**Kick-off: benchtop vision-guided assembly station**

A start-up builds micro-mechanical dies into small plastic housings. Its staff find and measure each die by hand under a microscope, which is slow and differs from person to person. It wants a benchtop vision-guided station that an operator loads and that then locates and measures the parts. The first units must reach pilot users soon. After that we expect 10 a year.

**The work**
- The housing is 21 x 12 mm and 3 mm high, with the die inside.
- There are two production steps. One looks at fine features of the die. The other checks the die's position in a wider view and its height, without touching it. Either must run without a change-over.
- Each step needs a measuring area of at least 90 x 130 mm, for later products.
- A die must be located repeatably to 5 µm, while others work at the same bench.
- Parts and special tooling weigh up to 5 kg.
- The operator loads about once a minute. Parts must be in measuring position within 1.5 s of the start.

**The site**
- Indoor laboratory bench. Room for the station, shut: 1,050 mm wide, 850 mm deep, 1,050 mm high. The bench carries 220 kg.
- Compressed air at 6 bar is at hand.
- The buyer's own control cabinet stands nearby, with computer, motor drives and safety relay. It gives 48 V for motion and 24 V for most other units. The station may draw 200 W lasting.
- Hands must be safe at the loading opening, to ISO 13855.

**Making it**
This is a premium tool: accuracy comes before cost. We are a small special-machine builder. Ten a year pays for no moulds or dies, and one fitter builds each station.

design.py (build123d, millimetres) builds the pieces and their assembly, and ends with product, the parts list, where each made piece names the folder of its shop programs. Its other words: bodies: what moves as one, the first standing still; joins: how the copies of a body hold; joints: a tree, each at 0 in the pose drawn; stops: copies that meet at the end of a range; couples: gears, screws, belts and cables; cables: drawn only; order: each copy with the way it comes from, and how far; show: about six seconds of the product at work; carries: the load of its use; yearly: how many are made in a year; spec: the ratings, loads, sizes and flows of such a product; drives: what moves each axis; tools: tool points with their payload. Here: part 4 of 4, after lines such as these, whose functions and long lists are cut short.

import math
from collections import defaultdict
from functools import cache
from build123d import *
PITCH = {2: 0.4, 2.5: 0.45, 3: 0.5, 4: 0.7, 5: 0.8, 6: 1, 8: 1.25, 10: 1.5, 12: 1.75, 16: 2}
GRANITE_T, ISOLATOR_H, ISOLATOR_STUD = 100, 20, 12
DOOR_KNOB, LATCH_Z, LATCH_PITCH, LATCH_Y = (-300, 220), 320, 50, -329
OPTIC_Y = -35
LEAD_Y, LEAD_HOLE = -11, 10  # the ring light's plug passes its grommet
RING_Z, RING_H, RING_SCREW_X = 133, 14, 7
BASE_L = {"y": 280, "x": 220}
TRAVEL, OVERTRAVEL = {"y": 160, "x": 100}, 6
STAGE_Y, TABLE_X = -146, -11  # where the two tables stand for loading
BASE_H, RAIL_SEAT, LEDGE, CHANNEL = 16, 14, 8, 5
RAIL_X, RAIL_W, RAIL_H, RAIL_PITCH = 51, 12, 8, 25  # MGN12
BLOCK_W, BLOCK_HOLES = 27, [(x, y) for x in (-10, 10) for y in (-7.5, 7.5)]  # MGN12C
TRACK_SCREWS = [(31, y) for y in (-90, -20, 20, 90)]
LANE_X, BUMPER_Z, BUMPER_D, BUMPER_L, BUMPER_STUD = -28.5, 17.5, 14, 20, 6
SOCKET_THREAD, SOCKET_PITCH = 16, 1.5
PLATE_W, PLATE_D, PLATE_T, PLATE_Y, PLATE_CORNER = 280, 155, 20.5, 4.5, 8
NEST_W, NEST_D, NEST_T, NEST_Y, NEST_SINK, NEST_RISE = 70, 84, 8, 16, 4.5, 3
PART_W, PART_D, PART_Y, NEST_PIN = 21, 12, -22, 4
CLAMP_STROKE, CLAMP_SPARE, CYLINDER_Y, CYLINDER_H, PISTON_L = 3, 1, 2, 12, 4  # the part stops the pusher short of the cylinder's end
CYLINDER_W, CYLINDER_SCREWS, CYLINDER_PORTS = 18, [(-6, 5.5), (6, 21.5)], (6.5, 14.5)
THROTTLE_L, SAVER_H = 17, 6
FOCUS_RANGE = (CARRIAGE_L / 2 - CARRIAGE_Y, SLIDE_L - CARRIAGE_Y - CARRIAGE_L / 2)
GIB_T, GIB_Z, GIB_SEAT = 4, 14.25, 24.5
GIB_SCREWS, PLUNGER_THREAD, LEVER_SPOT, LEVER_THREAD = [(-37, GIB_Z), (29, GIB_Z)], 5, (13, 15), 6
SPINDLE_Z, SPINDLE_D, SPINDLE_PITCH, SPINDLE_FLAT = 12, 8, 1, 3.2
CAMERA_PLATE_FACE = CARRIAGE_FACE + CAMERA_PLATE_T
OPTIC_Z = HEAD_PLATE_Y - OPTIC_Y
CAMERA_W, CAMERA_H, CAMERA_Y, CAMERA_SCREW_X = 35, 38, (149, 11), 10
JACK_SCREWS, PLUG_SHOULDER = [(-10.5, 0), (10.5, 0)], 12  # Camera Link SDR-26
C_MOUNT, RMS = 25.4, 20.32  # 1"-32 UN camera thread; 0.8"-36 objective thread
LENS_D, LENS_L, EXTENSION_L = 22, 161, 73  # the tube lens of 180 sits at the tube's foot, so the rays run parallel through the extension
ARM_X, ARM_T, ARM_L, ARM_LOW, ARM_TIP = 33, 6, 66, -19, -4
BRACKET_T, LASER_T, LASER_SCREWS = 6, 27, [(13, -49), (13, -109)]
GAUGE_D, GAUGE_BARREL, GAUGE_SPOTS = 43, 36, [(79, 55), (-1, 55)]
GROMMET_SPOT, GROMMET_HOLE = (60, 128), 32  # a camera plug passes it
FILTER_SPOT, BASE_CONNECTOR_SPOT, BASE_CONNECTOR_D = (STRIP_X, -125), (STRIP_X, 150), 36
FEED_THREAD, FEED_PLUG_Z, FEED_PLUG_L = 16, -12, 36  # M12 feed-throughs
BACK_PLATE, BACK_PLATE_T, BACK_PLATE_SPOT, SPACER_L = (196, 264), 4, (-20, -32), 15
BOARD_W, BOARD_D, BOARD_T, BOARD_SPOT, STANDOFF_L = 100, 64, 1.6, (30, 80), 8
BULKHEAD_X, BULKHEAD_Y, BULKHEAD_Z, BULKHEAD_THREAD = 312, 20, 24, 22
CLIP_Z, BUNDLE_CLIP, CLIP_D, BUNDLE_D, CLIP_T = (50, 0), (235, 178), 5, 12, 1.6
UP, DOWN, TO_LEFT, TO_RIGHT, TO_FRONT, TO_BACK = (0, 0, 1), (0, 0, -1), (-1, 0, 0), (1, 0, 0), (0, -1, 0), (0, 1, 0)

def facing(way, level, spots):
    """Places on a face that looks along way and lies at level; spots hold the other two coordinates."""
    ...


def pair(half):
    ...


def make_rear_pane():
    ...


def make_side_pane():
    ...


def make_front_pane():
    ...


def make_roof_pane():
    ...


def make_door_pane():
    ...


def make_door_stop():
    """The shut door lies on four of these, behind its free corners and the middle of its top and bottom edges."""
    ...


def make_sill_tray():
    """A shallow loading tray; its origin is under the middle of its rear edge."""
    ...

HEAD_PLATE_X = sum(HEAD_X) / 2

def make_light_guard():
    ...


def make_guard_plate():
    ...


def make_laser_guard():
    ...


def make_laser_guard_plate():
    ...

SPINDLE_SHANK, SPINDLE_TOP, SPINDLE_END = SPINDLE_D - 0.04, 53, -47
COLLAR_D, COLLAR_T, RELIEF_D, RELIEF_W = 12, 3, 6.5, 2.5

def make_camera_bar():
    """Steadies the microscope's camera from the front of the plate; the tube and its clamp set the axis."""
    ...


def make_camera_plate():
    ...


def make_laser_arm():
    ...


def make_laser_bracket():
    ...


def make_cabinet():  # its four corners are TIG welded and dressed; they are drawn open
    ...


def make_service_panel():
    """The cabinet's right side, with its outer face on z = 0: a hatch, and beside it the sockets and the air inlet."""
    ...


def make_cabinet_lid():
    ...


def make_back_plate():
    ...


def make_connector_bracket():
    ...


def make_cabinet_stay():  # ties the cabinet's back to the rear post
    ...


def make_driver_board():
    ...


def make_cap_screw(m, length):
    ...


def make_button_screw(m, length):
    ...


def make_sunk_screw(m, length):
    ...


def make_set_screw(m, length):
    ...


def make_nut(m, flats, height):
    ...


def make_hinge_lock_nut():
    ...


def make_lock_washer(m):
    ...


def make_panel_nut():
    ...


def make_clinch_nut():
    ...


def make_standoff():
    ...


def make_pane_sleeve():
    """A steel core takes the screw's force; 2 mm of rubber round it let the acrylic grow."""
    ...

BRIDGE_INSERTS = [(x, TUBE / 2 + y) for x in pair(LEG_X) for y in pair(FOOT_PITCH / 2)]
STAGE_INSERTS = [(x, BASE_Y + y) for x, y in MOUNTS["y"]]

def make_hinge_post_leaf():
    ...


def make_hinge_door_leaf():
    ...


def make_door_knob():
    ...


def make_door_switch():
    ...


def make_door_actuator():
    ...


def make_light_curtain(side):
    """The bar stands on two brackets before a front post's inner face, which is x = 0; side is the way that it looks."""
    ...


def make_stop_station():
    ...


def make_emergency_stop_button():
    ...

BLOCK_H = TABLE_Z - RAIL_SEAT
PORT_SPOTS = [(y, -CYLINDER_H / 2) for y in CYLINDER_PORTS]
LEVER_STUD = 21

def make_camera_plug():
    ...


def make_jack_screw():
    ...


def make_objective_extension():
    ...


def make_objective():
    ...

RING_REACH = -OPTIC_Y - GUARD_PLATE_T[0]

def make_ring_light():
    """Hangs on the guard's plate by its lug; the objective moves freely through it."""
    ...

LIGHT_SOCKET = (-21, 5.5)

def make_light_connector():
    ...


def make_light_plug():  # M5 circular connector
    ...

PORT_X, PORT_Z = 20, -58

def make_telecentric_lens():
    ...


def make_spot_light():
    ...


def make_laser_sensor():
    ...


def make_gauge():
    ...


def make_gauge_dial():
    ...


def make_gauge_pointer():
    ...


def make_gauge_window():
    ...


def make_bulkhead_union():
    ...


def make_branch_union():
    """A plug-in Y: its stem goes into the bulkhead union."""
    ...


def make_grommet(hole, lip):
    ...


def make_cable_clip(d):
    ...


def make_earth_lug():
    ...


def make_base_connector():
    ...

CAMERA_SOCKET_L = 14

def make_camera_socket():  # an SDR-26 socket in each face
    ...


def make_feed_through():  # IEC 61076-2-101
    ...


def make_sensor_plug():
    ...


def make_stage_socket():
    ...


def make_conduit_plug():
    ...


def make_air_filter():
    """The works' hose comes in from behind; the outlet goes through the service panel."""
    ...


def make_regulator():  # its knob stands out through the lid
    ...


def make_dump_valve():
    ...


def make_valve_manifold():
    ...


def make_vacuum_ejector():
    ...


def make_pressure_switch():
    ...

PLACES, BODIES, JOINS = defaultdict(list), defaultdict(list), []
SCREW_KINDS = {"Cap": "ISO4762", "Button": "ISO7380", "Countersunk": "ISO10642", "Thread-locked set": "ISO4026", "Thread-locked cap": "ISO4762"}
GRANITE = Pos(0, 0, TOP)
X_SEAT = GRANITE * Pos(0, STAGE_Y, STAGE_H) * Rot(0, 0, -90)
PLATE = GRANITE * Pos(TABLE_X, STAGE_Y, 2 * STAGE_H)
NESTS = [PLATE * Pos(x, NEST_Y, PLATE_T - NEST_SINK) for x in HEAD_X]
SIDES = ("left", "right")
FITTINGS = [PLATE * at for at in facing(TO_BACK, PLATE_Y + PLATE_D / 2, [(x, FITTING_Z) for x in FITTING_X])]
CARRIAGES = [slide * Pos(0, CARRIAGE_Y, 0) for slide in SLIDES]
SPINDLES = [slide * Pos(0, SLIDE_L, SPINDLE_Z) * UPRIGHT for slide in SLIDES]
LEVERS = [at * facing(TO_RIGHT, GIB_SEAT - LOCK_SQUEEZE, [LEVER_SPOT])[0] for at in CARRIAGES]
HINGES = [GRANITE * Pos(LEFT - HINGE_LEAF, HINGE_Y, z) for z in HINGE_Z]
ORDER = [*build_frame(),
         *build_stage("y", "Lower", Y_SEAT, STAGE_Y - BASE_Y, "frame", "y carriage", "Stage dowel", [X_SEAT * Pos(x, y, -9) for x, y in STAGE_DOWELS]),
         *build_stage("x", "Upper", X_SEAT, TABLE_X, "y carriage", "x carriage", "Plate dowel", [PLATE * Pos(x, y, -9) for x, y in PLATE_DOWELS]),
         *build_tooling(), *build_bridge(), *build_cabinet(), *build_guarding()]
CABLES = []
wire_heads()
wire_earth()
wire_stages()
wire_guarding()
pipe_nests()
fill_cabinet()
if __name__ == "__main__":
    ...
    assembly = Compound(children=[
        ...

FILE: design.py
        *[at * make_camera_plug() for at in PLACES["Camera plug"]],  # Camera plug
        *[at * make_jack_screw() for at in PLACES["Jack screw"]],  # Jack screw
        *[at * make_camera_bar() for at in PLACES["Camera bar"]],  # Camera bar
        *[at * make_objective_extension() for at in PLACES["Objective extension"]],  # Objective extension
        *[at * make_objective() for at in PLACES["Objective"]],  # Objective
        *[at * make_grommet(LEAD_HOLE, 1.5) for at in PLACES["Lead grommet"]],  # Lead grommet
        *[at * make_light_connector() for at in PLACES["Light connector"]],  # Light connector
        *[at * make_light_plug() for at in PLACES["Light plug"]],  # Light plug
        *[at * make_light_guard() for at in PLACES["Light guard"]],  # Light guard
        *[at * make_guard_plate() for at in PLACES["Guard plate"]],  # Guard plate
        *[at * make_ring_light() for at in PLACES["Ring light"]],  # Ring light
        *[at * make_telecentric_lens() for at in PLACES["Telecentric lens"]],  # Telecentric lens
        *[at * make_spot_light() for at in PLACES["Spot light"]],  # Spot light
        *[at * make_camera_plate() for at in PLACES["Camera plate"]],  # Camera plate
        *[at * make_laser_arm() for at in PLACES["Laser arm"]],  # Laser arm
        *[at * make_laser_sensor() for at in PLACES["Laser sensor"]],  # Laser sensor
        *[at * make_laser_bracket() for at in PLACES["Laser bracket"]],  # Laser bracket

        *[at * make_laser_guard() for at in PLACES["Laser guard"]],  # Laser guard
        *[at * make_laser_guard_plate() for at in PLACES["Laser guard plate"]],  # Laser guard plate
        *[at * make_earth_lug() for at in PLACES["Earth lug"]],  # Earth lug
        *[at * make_lock_washer(4) for at in PLACES["Earth washer"]],  # Earth washer
        *[at * make_cable_clip(BUNDLE_D) for at in PLACES["Bundle clip"]],  # Bundle clip
        *[at * make_cabinet() for at in PLACES["Cabinet"]],  # Cabinet
        *[at * make_service_panel() for at in PLACES["Service panel"]],  # Service panel
        *[at * make_cabinet_lid() for at in PLACES["Cabinet lid"]],  # Cabinet lid
        *[at * make_clinch_nut() for at in PLACES["Clinch nut"]],  # Clinch nut
        *[at * make_bulkhead_union() for at in PLACES["Bulkhead union"]],  # Bulkhead union
        *[at * make_branch_union() for at in PLACES["Branch union"]],  # Branch union
        *[at * make_gauge() for at in PLACES["Gauge"]],  # Gauge
        *[at * make_gauge_dial() for at in PLACES["Gauge dial"]],  # Gauge dial
        *[at * make_gauge_pointer() for at in PLACES["Gauge pointer"]],  # Gauge pointer
        *[at * make_gauge_window() for at in PLACES["Gauge window"]],  # Gauge window
        *[at * make_back_plate() for at in PLACES["Back plate"]],  # Back plate
        *[at * make_air_filter() for at in PLACES["Air filter"]],  # Air filter
        *[at * make_regulator() for at in PLACES["Regulator"]],  # Regulator
        *[at * make_dump_valve() for at in PLACES["Dump valve"]],  # Dump valve
        *[at * make_valve_manifold() for at in PLACES["Valve manifold"]],  # Valve manifold
        *[at * make_vacuum_ejector() for at in PLACES["Vacuum ejector"]],  # Vacuum ejector
        *[at * make_pressure_switch() for at in PLACES["Pressure switch"]],  # Pressure switch
        *[at * make_standoff() for at in PLACES["Board standoff"]],  # Board standoff
        *[at * make_driver_board() for at in PLACES["Driver board"]],  # Driver board
        *[at * make_lock_washer(3) for at in PLACES["Lock washer"]],  # Lock washer
        *[at * make_nut(4, 7, SPACER_L) for at in PLACES["Plate spacer"]],  # Plate spacer
        *[at * make_nut(8, 13, 4) for at in PLACES["Union nut"]],  # Union nut
        *[at * make_panel_nut() for at in PLACES["Panel nut"]],  # Panel nut
        *[at * make_base_connector() for at in PLACES["Base connector"]],  # Base connector
        *[at * make_camera_socket() for at in PLACES["Camera socket"]],  # Camera socket
        *[at * make_feed_through() for at in PLACES["Feed-through"]],  # Feed-through
        *[at * make_nut(FEED_THREAD, 19, 3) for at in PLACES["Feed-through nut"]],  # Feed-through nut
        *[at * make_sensor_plug() for at in PLACES["Sensor plug"]],  # Sensor plug
        *[at * make_grommet(GROMMET_HOLE, 3) for at in PLACES["Grommet"]],  # Grommet
        *[at * make_connector_bracket() for at in PLACES["Connector bracket"]],  # Connector bracket
        *[at * make_stage_socket() for at in PLACES["Stage socket"]],  # Stage socket
        *[at * make_nut(BULKHEAD_THREAD, 30, 5) for at in PLACES["Socket nut"]],  # Socket nut
        *[at * make_conduit_plug() for at in PLACES["Conduit plug"]],  # Conduit plug
        *[at * make_cabinet_stay() for at in PLACES["Cabinet stay"]],  # Cabinet stay
        *[at * make_light_curtain(1) for at in PLACES["Light curtain emitter"]],  # Light curtain emitter
        *[at * make_light_curtain(-1) for at in PLACES["Light curtain receiver"]],  # Light curtain receiver
        *[at * make_door_pane() for at in PLACES["Door pane"]],  # Door pane
        *[at * make_door_actuator() for at in PLACES["Door actuator"]],  # Door actuator
        *[at * make_door_knob() for at in PLACES["Door knob"]],  # Door knob
        *[at * make_hinge_post_leaf() for at in PLACES["Hinge post leaf"]],  # Hinge post leaf
        *[at * make_hinge_door_leaf() for at in PLACES["Hinge door leaf"]],  # Hinge door leaf
        *[at * make_hinge_lock_nut() for at in PLACES["Hinge lock nut"]],  # Hinge lock nut
        *[at * make_sill_tray() for at in PLACES["Sill tray"]],  # Sill tray
        *[at * make_stop_station() for at in PLACES["Stop station"]],  # Stop station
        *[at * make_emergency_stop_button() for at in PLACES["Emergency stop button"]],  # Emergency stop button
        *[at * make_door_switch() for at in PLACES["Door switch"]],  # Door switch
        *[at * make_door_stop() for at in PLACES["Door stop"]],  # Door stop
        *[at * make_cable_clip(CLIP_D) for at in PLACES["Cable clip"]],  # Cable clip
        *[at * make_rear_pane() for at in PLACES["Rear pane"]],  # Rear pane
        *[at * make_pane_sleeve() for at in PLACES["Pane sleeve"]],  # Pane sleeve
        *[at * make_side_pane() for at in PLACES["Side pane"]],  # Side pane
        *[at * make_front_pane() for at in PLACES["Front pane"]],  # Front pane
        *[at * make_roof_pane() for at in PLACES["Roof pane"]],  # Roof pane
        *[at * make_button_screw(3, 6) for at in PLACES["Button screw M3x6"]],  # Button screw M3x6
        *[at * make_button_screw(4, 8) for at in PLACES["Button screw M4x8"]],  # Button screw M4x8
        *[at * make_button_screw(4, 10) for at in PLACES["Button screw M4x10"]],  # Button screw M4x10
        *[at * make_button_screw(4, 12) for at in PLACES["Button screw M4x12"]],  # Button screw M4x12
        *[at * make_cap_screw(2.5, 16) for at in PLACES["Cap screw M2.5x16"]],  # Cap screw M2.5x16
        *[at * make_cap_screw(3, 8) for at in PLACES["Cap screw M3x8"]],  # Cap screw M3x8
        *[at * make_cap_screw(3, 10) for at in PLACES["Cap screw M3x10"]],  # Cap screw M3x10
        *[at * make_cap_screw(3, 12) for at in PLACES["Cap screw M3x12"]],  # Cap screw M3x12
        *[at * make_cap_screw(3, 16) for at in PLACES["Cap screw M3x16"]],  # Cap screw M3x16
        *[at * make_cap_screw(3, 20) for at in PLACES["Cap screw M3x20"]],  # Cap screw M3x20
        *[at * make_cap_screw(4, 10) for at in PLACES["Cap screw M4x10"]],  # Cap screw M4x10
        *[at * make_cap_screw(4, 12) for at in PLACES["Cap screw M4x12"]],  # Cap screw M4x12
        *[at * make_cap_screw(4, 16) for at in PLACES["Cap screw M4x16"]],  # Cap screw M4x16
        *[at * make_cap_screw(4, 20) for at in PLACES["Cap screw M4x20"]],  # Cap screw M4x20
        *[at * make_cap_screw(5, 16) for at in PLACES["Cap screw M5x16"]],  # Cap screw M5x16
        *[at * make_cap_screw(5, 20) for at in PLACES["Cap screw M5x20"]],  # Cap screw M5x20
        *[at * make_sunk_screw(3, 10) for at in PLACES["Countersunk screw M3x10"]],  # Countersunk screw M3x10
        *[at * make_sunk_screw(4, 12) for at in PLACES["Countersunk screw M4x12"]],  # Countersunk screw M4x12
        *[at * make_sunk_screw(4, 16) for at in PLACES["Countersunk screw M4x16"]],  # Countersunk screw M4x16
        *[at * make_sunk_screw(10, 30) for at in PLACES["Countersunk screw M10x30"]],  # Countersunk screw M10x30
        *[at * make_cap_screw(2.5, 10) for at in PLACES["Thread-locked cap screw M2.5x10"]],  # Thread-locked cap screw M2.5x10
        *[at * make_set_screw(4, 10) for at in PLACES["Thread-locked set screw M4x10"]],  # Thread-locked set screw M4x10
    ])


# ======================================================================== Product
def made(name, material, finish):
    return {name: {"folder": name.lower().replace(" ", "_"), "material": material, "finish": finish}}


def unit(name, sold_as, material, finish, grams, *threads, **more):
    listed = {"threads": [thread for some in threads for thread in some]} if threads else {}
    return {name: {"bought": sold_as, "material": material, "finish": finish, "grams": grams, **listed, **more}}


def female(m, depth, way, level, spots=((0, 0),), pitch=None):
    return [{"male": False, "d": m, "pitch": pitch or PITCH[m], "from": list(at.position), "to": list((at * Pos(0, 0, -depth)).position)} for at in facing(way, level, spots)]


def male(m, z0, z1, pitch=None):
    return [{"male": True, "d": m, "pitch": pitch or PITCH[m], "from": [0, 0, z0], "to": [0, 0, z1]}]


STEEL, ALUMINIUM, STAINLESS, FREE_STAINLESS = "mild steel S235", "aluminium 6061-T6", "stainless steel 304", "stainless steel 303"
WHITE, BLACK, ANODISED, BRIGHT = "#f0f2f2 paint", "#17171c paint", "#17171c anodised", "stainless steel"
MADE = [(STEEL, WHITE, ["Rear left post", "Rear right post", "Front left post", "Front right post", "Cross rail", "Side rail", "Bearer", "Sill rail", "Sill bar", "Sill arm", "Foot plate",
                        "Bridge beam", "Bridge leg", "Bridge foot", "Head plate"]),
        ("acrylic", "clear", ["Rear pane", "Side pane", "Roof pane", "Front pane", "Door pane"]),
        (STAINLESS, BRIGHT, ["Sill tray", "Light guard", "Guard plate", "Laser guard", "Laser guard plate", "Stage apron", "Plate cover", "Cabinet", "Service panel", "Cabinet lid"]),
        (STEEL, "zinc steel", ["Stop dog"]),
        (FREE_STAINLESS, BRIGHT, ["Tooling plate", "Pusher", "Slide base", "Focus screw"]),
        ("stainless steel 420", "steel", ["Nest"]),
        (ALUMINIUM, ANODISED, ["Lower stage base", "Upper stage base", "Stage table", "Slide carriage", "End block", "Stop plate", "Focus dial", "Focus knob",
                               "Microscope plate", "Camera plate", "Camera bar", "Lens clamp"]),
        (ALUMINIUM, "aluminium", ["Cable exit", "Laser arm", "Laser bracket", "Connector bracket", "Cabinet stay", "Door stop"]),
        ("aluminium 5052-H32", "aluminium", ["Back plate"]),
        ("brass C360", "brass", ["Gib"]),
        ("phosphor bronze", "bronze", ["Focus nut"]),
        ("FR4", "green plastic", ["Driver board"])]
HINGE, CAMERA, GAUGE = "butt hinge 50 x 50, die-cast", "CMOS camera, C-mount, Camera Link with power, 12 V 2.5 W", "panel pressure gauge 43 mm, 0 to 10 bar"
STOP, FITTING = "emergency stop station, 2 NC contacts, 24 V 2 A", "push-in bulkhead fitting M6, 4 mm tube to 2 mm barb"
GUIDE = {axis: f"profile rail MGN12 x {length} with two MGN12C blocks, preloaded" for axis, length in BASE_L.items()}
C_PITCH, RMS_PITCH = 0.794, 0.706

PIECES = {
    **{name: entry for material, finish, names in MADE for piece in names for name, entry in made(piece, material, finish).items()},
    **{name: {"bought": f"{SCREW_KINDS[name.split(' screw ')[0]]} {name.split()[-1]}", "finish": "zinc steel"} for name in PLACES if " screw M" in name},
    "Stage dowel": {"bought": "ISO2338 4x16"},
    "Slide dowel": {"bought": "ISO2338 4x16"},
    "Carriage dowel": {"bought": "ISO2338 3x12"},
    "Plate dowel": {"bought": "ISO2338 4x16"},
    "Nest dowel": {"bought": "ISO2338 3x16"},
    "Nest pin": {"bought": "ISO2338 4x10"},
    "Hinge lock nut": {"bought": "ISO10511 M4"},
    "Foot lock nut": {"bought": "ISO4035 M12"},
    "Union nut": {"bought": "ISO4035 M8x0.75"},
    "Clinch nut": {"bought": "CLINCH M4", "material": "hardened stainless steel A286", "finish": BRIGHT},  # the kind for stainless sheet
    **unit("Lock washer", "serrated lock washer M3, DIN 6798", "steel", "zinc steel", 0.1),
    **unit("Earth washer", "serrated lock washer M4, DIN 6798", "steel", "zinc steel", 0.2),
    **unit("Feed-through nut", "connector jam nut, 16 mm fine thread", "brass", "nickel", 3, female(FEED_THREAD, 3, UP, 3, pitch=SOCKET_PITCH)),
    **unit("Panel nut", "panel ring nut, 36 mm fine thread", "brass", "nickel", 12, female(36, 4, UP, 4, pitch=1)),
    **unit("Socket nut", "connector jam nut, 22 mm fine thread", "brass", "nickel", 14, female(BULKHEAD_THREAD, 5, UP, 5, pitch=1)),
    **unit("Plate spacer", "hexagon spacer 15 mm, tapped M4 through", "brass", "nickel", 4, female(4, SPACER_L, UP, SPACER_L)),
    **unit("Board standoff", "hexagon pillar 8 mm, M3 male and female", "brass", "nickel", 2, male(3, 0, -6), female(3, 6, UP, STANDOFF_L)),
    **unit("Levelling foot", "levelling foot 50 mm with rubber pad and M12 stud", "steel", "zinc steel", 110, male(12, 10, 50)),
    **unit("Tube plug", "ribbed plug for 40 x 20 tube", "LDPE", "black plastic", 4),
    **unit("Pane sleeve", "flanged rubber bush bonded to a steel sleeve, for M4 and a 5 mm panel", "rubber EPDM", "black rubber", 0.8),
    **unit("Isolator", "rubber vibration mount 40 x 20 with two M8 studs, 60 kg", "rubber NR", "black rubber", 60, male(8, 0, -ISOLATOR_STUD)),
    **unit("Granite", "black granite surface plate 610 x 450 x 100, grade 00, with ten bonded inserts and four bushes", "granite", "#33373c plastic", 82000,
           female(10, 25, UP, 0, BRIDGE_INSERTS), female(5, 12, UP, 0, STAGE_INSERTS)),
    **unit("Hinge post leaf", HINGE, "zinc", BLACK, 32),
    **unit("Hinge door leaf", HINGE, "zinc", BLACK, 30),
    **unit("Door knob", "pull knob 25 mm with M4 insert", "PA6", "black plastic", 9, female(4, 10, DOWN, 0)),
    **unit("Door switch", "coded safety door switch with magnetic latch, 24 V 0.1 A, two channels", "PBT", "black plastic", 80),
    **unit("Door actuator", "coded latching magnet for the safety door switch, with M4 inserts", "PBT", "black plastic", 35, female(4, 8, DOWN, 0, [(0, y) for y in pair(LATCH_PITCH / 2)])),
    **unit("Light curtain emitter", "safety light curtain emitter 650 mm, 14 mm resolution, 24 V 3 W", "aluminium", "#7d8088 paint", 800),
    **unit("Light curtain receiver", "safety light curtain receiver 650 mm, two OSSD, 10 ms, 24 V 3 W", "aluminium", "#7d8088 paint", 800),
    **unit("Stop station", STOP, "PC", "#e8a918 plastic", 190),
    **unit("Emergency stop button", STOP, "PC", "#c0281e plastic", 25),
    **unit("Lower guide rail", GUIDE["y"], "steel", "steel", 182),
    **unit("Upper guide rail", GUIDE["x"], "steel", "steel", 143),
    **unit("Lower guide block", GUIDE["y"], "steel", "steel", 34, female(3, 3.5, UP, BLOCK_H, BLOCK_HOLES)),
    **unit("Upper guide block", GUIDE["x"], "steel", "steel", 34, female(3, 3.5, UP, BLOCK_H, BLOCK_HOLES)),
    **unit("Linear motor coil", "ironless linear motor coil with Hall sensors and thermistor, 48 V 1.5 A, 22 N, 83 N peak", "copper and epoxy", "black plastic", 85),
    **unit("Linear motor magnet track", "U-channel magnet track 40 x 21 x 231", "steel", "nickel", 1070, female(4, 8, UP, 0, TRACK_SCREWS)),
    **unit("Encoder scale", "linear encoder spar scale 190 mm, 20 micron pitch, with index", "stainless steel", "chrome", 45),
    **unit("Encoder read head", "optical linear encoder read head, 0.1 micron, 5 V 0.2 A", "aluminium", BLACK, 40),
    **unit("Limit switch", "inductive limit switch 8 x 8, side-sensing, 1.5 mm range, 24 V 15 mA, NC", "PBT", "black plastic", 4),
    **unit("Bumper", "polyurethane bumper 14 x 20, 95 Shore A, on a steel plate with M6 stud", "TPU", "#c9a545 rubber", 8, male(BUMPER_STUD, 0, -10)),
    **unit("Motor socket", "M16 panel socket, keyed, 63 V, 3 poles of 8 A, earth and 12 for signals", "brass", "nickel", 25,
           male(SOCKET_THREAD, 0, -10, SOCKET_PITCH), male(SOCKET_THREAD, 3, 11, 0.75)),
    **unit("Motor plug", "M16 moulded cable plug, keyed, 63 V, 3 poles of 8 A, earth and 12 for signals", "PBT", "#6f747c plastic", 25, female(SOCKET_THREAD, 8, DOWN, 0, pitch=0.75)),
    **unit("Clamp cylinder", "compact air cylinder, bore 6, stroke 4, double acting", "aluminium", "aluminium", 12, female(3, 4.5, TO_RIGHT, CYLINDER_W / 2, PORT_SPOTS)),
    **unit("Clamp piston", "compact air cylinder, bore 6, stroke 4, double acting", "stainless steel", BRIGHT, 2, female(2.5, 7, DOWN, 0)),
    **unit("Vacuum elbow", "barb elbow M3 for 2 mm tube", "brass", "nickel", 2, male(3, 0, -3.5)),
    **unit("Speed controller", "meter-out speed controller M3 with swivel body, for 2 mm tube", "brass", "nickel", 3, male(3, 0, -3)),
    **unit("Vacuum saving valve", "vacuum saving valve M3, 0.3 mm bleed", "brass", "nickel", 2, male(3, 0, -3.5), female(3, 4.5, UP, SAVER_H)),
    **unit("Guide screw", "low-head shoulder screw 4 x 3, M3, with thread lock", "stainless steel", BRIGHT, 1, male(3, 0, -5)),
    **unit("Gib plunger", "spring plunger M5 with pin, 25 N, with thread lock", "steel", "blackened steel", 1.5, male(PLUNGER_THREAD, 3, 15)),
    **unit("Nest fitting", FITTING, "brass", "nickel", 6, male(6, 0, -10)),
    **unit("Release collar", FITTING, "acetal (POM)", "#d8452e plastic", 0.2),
    **unit("Workpiece", "plastic housing with micro-mechanical die", "PPS", "#d9d6cc plastic", 1, prop=True),
    **unit("Spindle bush", "flanged bronze bush with PTFE lining, 8 x 10 x 9.5, ISO 3547", "phosphor bronze", "bronze", 3),
    **unit("Clamp lever", "adjustable clamp lever 45 mm with M6 dog-point stud of 10.9 steel", "zinc", BLACK, 38, male(LEVER_THREAD, 4, LEVER_STUD)),
    **unit("Camera", CAMERA, "aluminium", BLACK, 55, female(C_MOUNT, 6, DOWN, -CAMERA_H / 2, pitch=C_PITCH),
           female(3, 6.5, TO_BACK, CAMERA_W / 2 - 1.5, [(x, 0) for x in pair(CAMERA_SCREW_X)]), female(2, 5, UP, CAMERA_H / 2, JACK_SCREWS)),
    **unit("Camera sleeve", CAMERA, "aluminium", "#f3d53c paint", 15),
    **unit("Camera plug", "Camera Link plug SDR-26 with jack screws", "PVC", "#30343e plastic", 11),
    **unit("Jack screw", "Camera Link plug SDR-26 with jack screws", "steel", "blackened steel", 1.5, male(2, -PLUG_SHOULDER + 2, -PLUG_SHOULDER - 3.5)),
    **unit("Microscope tube", "video microscope tube with 180 mm tube lens, C-mount to RMS", "aluminium", BLACK, 110, male(C_MOUNT, 0, 4, C_PITCH), female(RMS, 7, DOWN, -LENS_L, pitch=RMS_PITCH)),
    **unit("Objective extension", "objective extension tube 73 mm, RMS to RMS", "aluminium", BLACK, 80, male(RMS, 0, 5, RMS_PITCH), female(RMS, 7, DOWN, -EXTENSION_L, pitch=RMS_PITCH)),
    **unit("Objective", "infinity objective 10x, RMS, 45 mm parfocal, 21 mm working distance", "brass", BLACK, 60, male(RMS, 0, 4.5, RMS_PITCH)),
    **unit("Ring light", "white LED ring light 56 mm with mounting lug, 24 V 3 W", "aluminium", BLACK, 55, female(3, 6.5, TO_BACK, RING_REACH, [(x, 0) for x in pair(RING_SCREW_X)])),
    **unit("Light connector", "M5 socket in a screw-on housing, keyed, 24 V 1 A", "zinc", "nickel", 11, female(5, 5, TO_FRONT, LIGHT_SOCKET[0], [(0, LIGHT_SOCKET[1])], 0.5)),
    **unit("Light plug", "M5 moulded cable plug, keyed, 24 V 1 A", "brass", "nickel", 2, male(5, 0, -3.5, 0.5)),
    **unit("Telecentric lens", "telecentric lens 2x with coaxial port, C-mount on a lockable swivel collar", "aluminium", BLACK, 130, male(C_MOUNT, 0, 4, C_PITCH), female(8, 8, UP, PORT_Z, [(PORT_X, 0)], 0.75)),
    **unit("Spot light", "white LED spot light with threaded ferrule, 24 V 1 W", "aluminium", "aluminium", 10, male(8, 0, -6, 0.75)),
    **unit("Laser sensor", "laser triangulation height sensor, class 2, 30 mm stand-off, 24 V 4 W", "aluminium", "#66748c paint", 280, female(3, 8, UP, 0, LASER_SCREWS)),
    **unit("Gauge", GAUGE, "steel", "chrome", 70, male(GAUGE_BARREL, 0, -20, 1)),
    **unit("Gauge dial", GAUGE, "aluminium", "white paint", 3),
    **unit("Gauge pointer", GAUGE, "aluminium", BLACK, 0.1),
    **unit("Gauge window", GAUGE, "PC", "clear", 1.4),
    **unit("Bulkhead union", "push-in bulkhead union M8 x 0.75 for 4 mm tube", "brass", "nickel", 10, male(8, 0, -14, 0.75)),
    **unit("Branch union", "plug-in Y union for 4 mm tube", "PBT", "white plastic", 5),
    **unit("Grommet", "rubber grommet for a 32 mm hole", "rubber EPDM", "black rubber", 3),
    **unit("Lead grommet", "rubber grommet for a 10 mm hole", "rubber EPDM", "black rubber", 0.3),
    **unit("Cable clip", "cushioned P-clip 5 mm for M4", "steel", "zinc steel", 3),
    **unit("Bundle clip", "cushioned P-clip 12 mm for M4", "steel", "zinc steel", 5),
    **unit("Earth lug", "crimp ring terminal M4, 1.5 mm2", "copper", "nickel", 1),
    **unit("Base connector", "circular panel connector, 19 poles of 5 A with earth, keyed", "aluminium", "nickel", 60, male(BASE_CONNECTOR_D, 0, -14, 1)),
    **unit("Camera socket", "Camera Link feed-through SDR-26, screened, in a 36 mm panel housing", "aluminium", "nickel", 45, male(BASE_CONNECTOR_D, 0, -CAMERA_SOCKET_L, 1),
           female(2, 5, DOWN, -CAMERA_SOCKET_L, JACK_SCREWS)),
    **unit("Feed-through", "M12 panel feed-through, screened, keyed, 12 poles of 1.5 A", "brass", "nickel", 22, male(FEED_THREAD, 0, -10, SOCKET_PITCH), male(12, -10, FEED_PLUG_Z - 8, 1)),
    **unit("Sensor plug", "M12 moulded cable plug, screened, keyed, 12 poles of 1.5 A", "TPU", "black plastic", 14, female(12, 8, DOWN, 0, pitch=1)),
    **unit("Stage socket", "circular bulkhead socket with back shell, 37 poles of 7.5 A, keyed", "aluminium", BLACK, 70, male(BULKHEAD_THREAD, 0, 18, 1)),
    **unit("Conduit plug", "circular plug with conduit gland, 37 poles of 7.5 A, keyed", "PA6", "#14151d plastic", 80, female(BULKHEAD_THREAD, 14, DOWN, 0, pitch=1)),
    **unit("Air filter", "air filter 5 micron with lockable shut-off and exhaust valve, 10 bar", "aluminium", "#c9ccd0 paint", 120),
    **unit("Regulator", "base-mounted air regulator, 0.5 to 7 bar", "aluminium", "#c9ccd0 paint", 130),
    **unit("Dump valve", "3/2 safety exhaust valve, normally closed, with monitored spool, 24 V 1 W", "aluminium", "#e2e2dc plastic", 70),
    **unit("Valve manifold", "manifold with two solenoid valves, 24 V 1 W each", "aluminium", "#e2e2dc plastic", 130),
    **unit("Vacuum ejector", "vacuum ejector with silencer, 0.5 mm nozzle", "PBT", "black plastic", 25),
    **unit("Pressure switch", "digital pressure switch, -1 to 10 bar, 24 V 25 mA", "PBT", "#4a4e55 plastic", 40),
}
PIECES["Focus screw"]["threads"] = male(SPINDLE_D, -COLLAR_T - RELIEF_W, SPINDLE_END, SPINDLE_PITCH)
PIECES["Focus nut"]["threads"] = female(SPINDLE_D, 12, UP, 6, pitch=SPINDLE_PITCH)


def joint(name, kind, on, moves, at, axis, span, **more):
    return {"name": name, "type": kind, "on": on, "moves": moves, "at": list(at.position), "axis": list(axis), "range": list(span), **more}


def stops(name, span, *meeting):
    return [{"joint": name, "at": at, "between": list(between)} for at, between in zip(span, meeting)]


def air(frame, inlet, outlet, bar=6):
    return {"of": "air", "bar": bar, "in": list((frame * Pos(inlet)).position), "out": list((frame * Pos(outlet)).position), "bore": 1.2}


Y_RANGE = (-OVERTRAVEL, TRAVEL["y"] + OVERTRAVEL)
X_RANGE = [end - TABLE_X for end in pair(TRAVEL["x"] / 2 + OVERTRAVEL)]
TURNS_PER_MM = 360 / SPINDLE_PITCH
UNDER_OPTICS = OPTIC_Y - (STAGE_Y + NEST_Y + PART_Y)  # the Y move that brings the parts under the cameras
UNDER_LASER = UNDER_OPTICS + OPTIC_Z - (CAMERA_PLATE_FACE + ARM_L - LASER_T / 2)

product = {
    "name": "Benchtop vision-guided assembly station",  # it locates and measures parts that an operator loads
    "yearly": 10,
    "pieces": PIECES,
    "bodies": dict(BODIES),
    "joins": JOINS,
    "joints": [
        joint("y", "slide", "frame", "y carriage", GRANITE * Pos(0, STAGE_Y, RAIL_SEAT + RAIL_H), TO_BACK, Y_RANGE),
        joint("x", "slide", "y carriage", "x carriage", X_SEAT * Pos(0, TABLE_X, RAIL_SEAT + RAIL_H), TO_RIGHT, X_RANGE),
        *[each for k, side in enumerate(SIDES) for each in (
            joint(f"{side} focus", "slide", "frame", f"{side} head", CARRIAGES[k] * Pos(0, 0, GIB_Z), UP, FOCUS_RANGE,
                  after={f"{side} lock": 90}, holds_by=[f"Gib-{k + 1}", f"Slide base-{k + 1}"]),
            joint(f"{side} knob", "hinge", "frame", f"{side} spindle", SPINDLES[k], DOWN, [mm * TURNS_PER_MM for mm in FOCUS_RANGE], after={f"{side} lock": 90}),
            joint(f"{side} lock", "screw", f"{side} head", f"{side} lever", LEVERS[k], TO_RIGHT, (0, 90), pitch=PITCH[LEVER_THREAD]),  # a quarter turn frees the gib; no stop ends it
            joint(f"{side} clamp", "slide", "x carriage", f"{side} pusher", NESTS[k] * Pos(0, 0, NEST_T), TO_BACK, (0, CLAMP_STROKE)))],
        joint("door", "hinge", "frame", "door", HINGES[1], DOWN, (0, 180)),  # the door switch's magnet keeps it shut
    ],
    "stops": [
        *stops("y", Y_RANGE, ("Stop dog-1", "Bumper-1"), ("Stop dog-1", "Bumper-2")),
        *stops("x", X_RANGE, ("Stop dog-2", "Bumper-3"), ("Stop dog-2", "Bumper-4")),
        *[each for k, side in enumerate(SIDES, 1) for each in (
            *stops(f"{side} focus", FOCUS_RANGE, (f"Slide carriage-{k}", f"Stop plate-{k}"), (f"Slide carriage-{k}", f"End block-{k}")),
            *stops(f"{side} clamp", (0, CLAMP_STROKE), (f"Pusher-{k}", f"Workpiece-{k}"), (f"Clamp piston-{k}", f"Clamp cylinder-{k}")))],
        *stops("door", (0, 180), ("Door pane-1", "Door stop-1"), ("Hinge door leaf-1", "Hinge post leaf-1")),
    ],
    "couples": [{"follows": f"{side} focus", "drive": f"{side} knob", "ratio": 1 / TURNS_PER_MM, "between": [f"Focus nut-{k}", f"Focus screw-{k}"]} for k, side in enumerate(SIDES, 1)],
    "drives": [
        *[{"joint": axis, "by": [f"Linear motor coil-{k}", f"Linear motor magnet track-{k}"], "rated": 22, "peak": 83, "speed": 100} for k, axis in enumerate("yx", 1)],
        # One valve works both clamps, and the throttles on each cylinder set its speed. The figures are for closing at 5 bar; they open with 8 N
        *[{"joint": f"{side} clamp", "by": [f"Clamp cylinder-{k}", f"Clamp piston-{k}"], "rated": 12, "peak": 14, "speed": 30} for k, side in enumerate(SIDES, 1)],
    ],
    "tools": [{"on": "Tooling plate-1", "at": list((PLATE * Pos(HEAD_PLATE_X, NEST_Y, PLATE_T)).position), "payload_kg": 5}],
    # Supplies, drives, safety relay and computer stand in a cabinet of their own.
    # 48 V, 12 A peak, from the two servo drives, by conduit and stage socket: Y and X coil, 1.5 A lasting and 5.7 A peak each, through their M16 plugs.
    #   Each motor cable takes 15 of the socket's 37 poles: 3 phases, earth, screen, 5 for the Hall sensors (5 V), 2 for the thermistor, 3 for the limit switches (24 V).
    # 5 V, 0.5 A, from the drives: both read heads, each by a screened lead and a feed-through of its own.
    # 24 V, 1 A, from the safety relay: curtain emitter, curtain receiver, door switch and stop button, two channels each, each by a feed-through of its own.
    #   The relay makes a stop of category 1 (IEC 60204-1): it cuts the laser and the dump valve at once, which vents both clamps; the drives brake with 83 N,
    #   and lose their 48 V 0.1 s later. The vacuum stays on. Curtain 10 ms, relay and drive 12 ms, braking 16.6 kg from 100 mm/s 20 ms: 84 mm by ISO 13855, and 100 at least.
    # 24 V, 1 A, by the base connector to the driver board: clamp valve, vacuum valve, ring light and spot light on its four outputs; both pressure switches on its inputs.
    #   The dump valve and its monitor have four poles of their own, and don't pass the board.
    # 12 V, 0.5 A, from the frame grabber: the two cameras, each by its Camera Link feed-through. 24 V, 0.2 A, from the laser's controller: the sensor, by two feed-throughs.
    # Earth comes by the base connector to the cabinet's back plate, and by green wires to frame, bridge and tooling plate; each stage's base has it by its motor cable.
    "cables": CABLES,
    "order": ORDER,  # frame and bridge are powder coated once welded, and cables and tubes go in with their units
    "show": [
        {"move": {"left lock": 90, "right lock": 90, "left clamp": CLAMP_STROKE, "right clamp": CLAMP_STROKE}, "seconds": 0.3},
        {"move": {"left knob": 2 * TURNS_PER_MM, "right knob": -2 * TURNS_PER_MM}, "seconds": 1},
        {"move": {"left lock": 0, "right lock": 0, "left clamp": 0, "right clamp": 0}, "seconds": 0.3},
        {"move": {"y": UNDER_OPTICS, "x": -TABLE_X}, "seconds": 1.3},
        {"light": True, "seconds": 0.3},
        {"move": {"y": UNDER_LASER, "x": -TABLE_X - 30}, "seconds": 0.5},
        {"move": {"x": 30 - TABLE_X}, "seconds": 0.9},
        {"move": {"x": 0, "y": 0}, "seconds": 1.1},
        {"move": {"left clamp": CLAMP_STROKE, "right clamp": CLAMP_STROKE}, "seconds": 0.3},
    ],
    "carries": [{"on": ["Tooling plate-1"], "newtons": 50}],
    "spec": {
        "grams": 170000,
        "volts": 48,
        "watts": 200,
        "flows": [  # the rigid stretches; the tubes between them are among the cables
            air(PLACES["Bulkhead union"][-1], (0, 0, 13), (0, 0, -13)),
            air(FITTINGS[0], (0, 0, 13), (0, 0, -9)),
            air(NESTS[0], (0, PART_Y, NEST_T - 1), (0, PART_Y, -5), bar=0.6),  # 0.6 bar under the room's air, not over it
        ],
    },
}
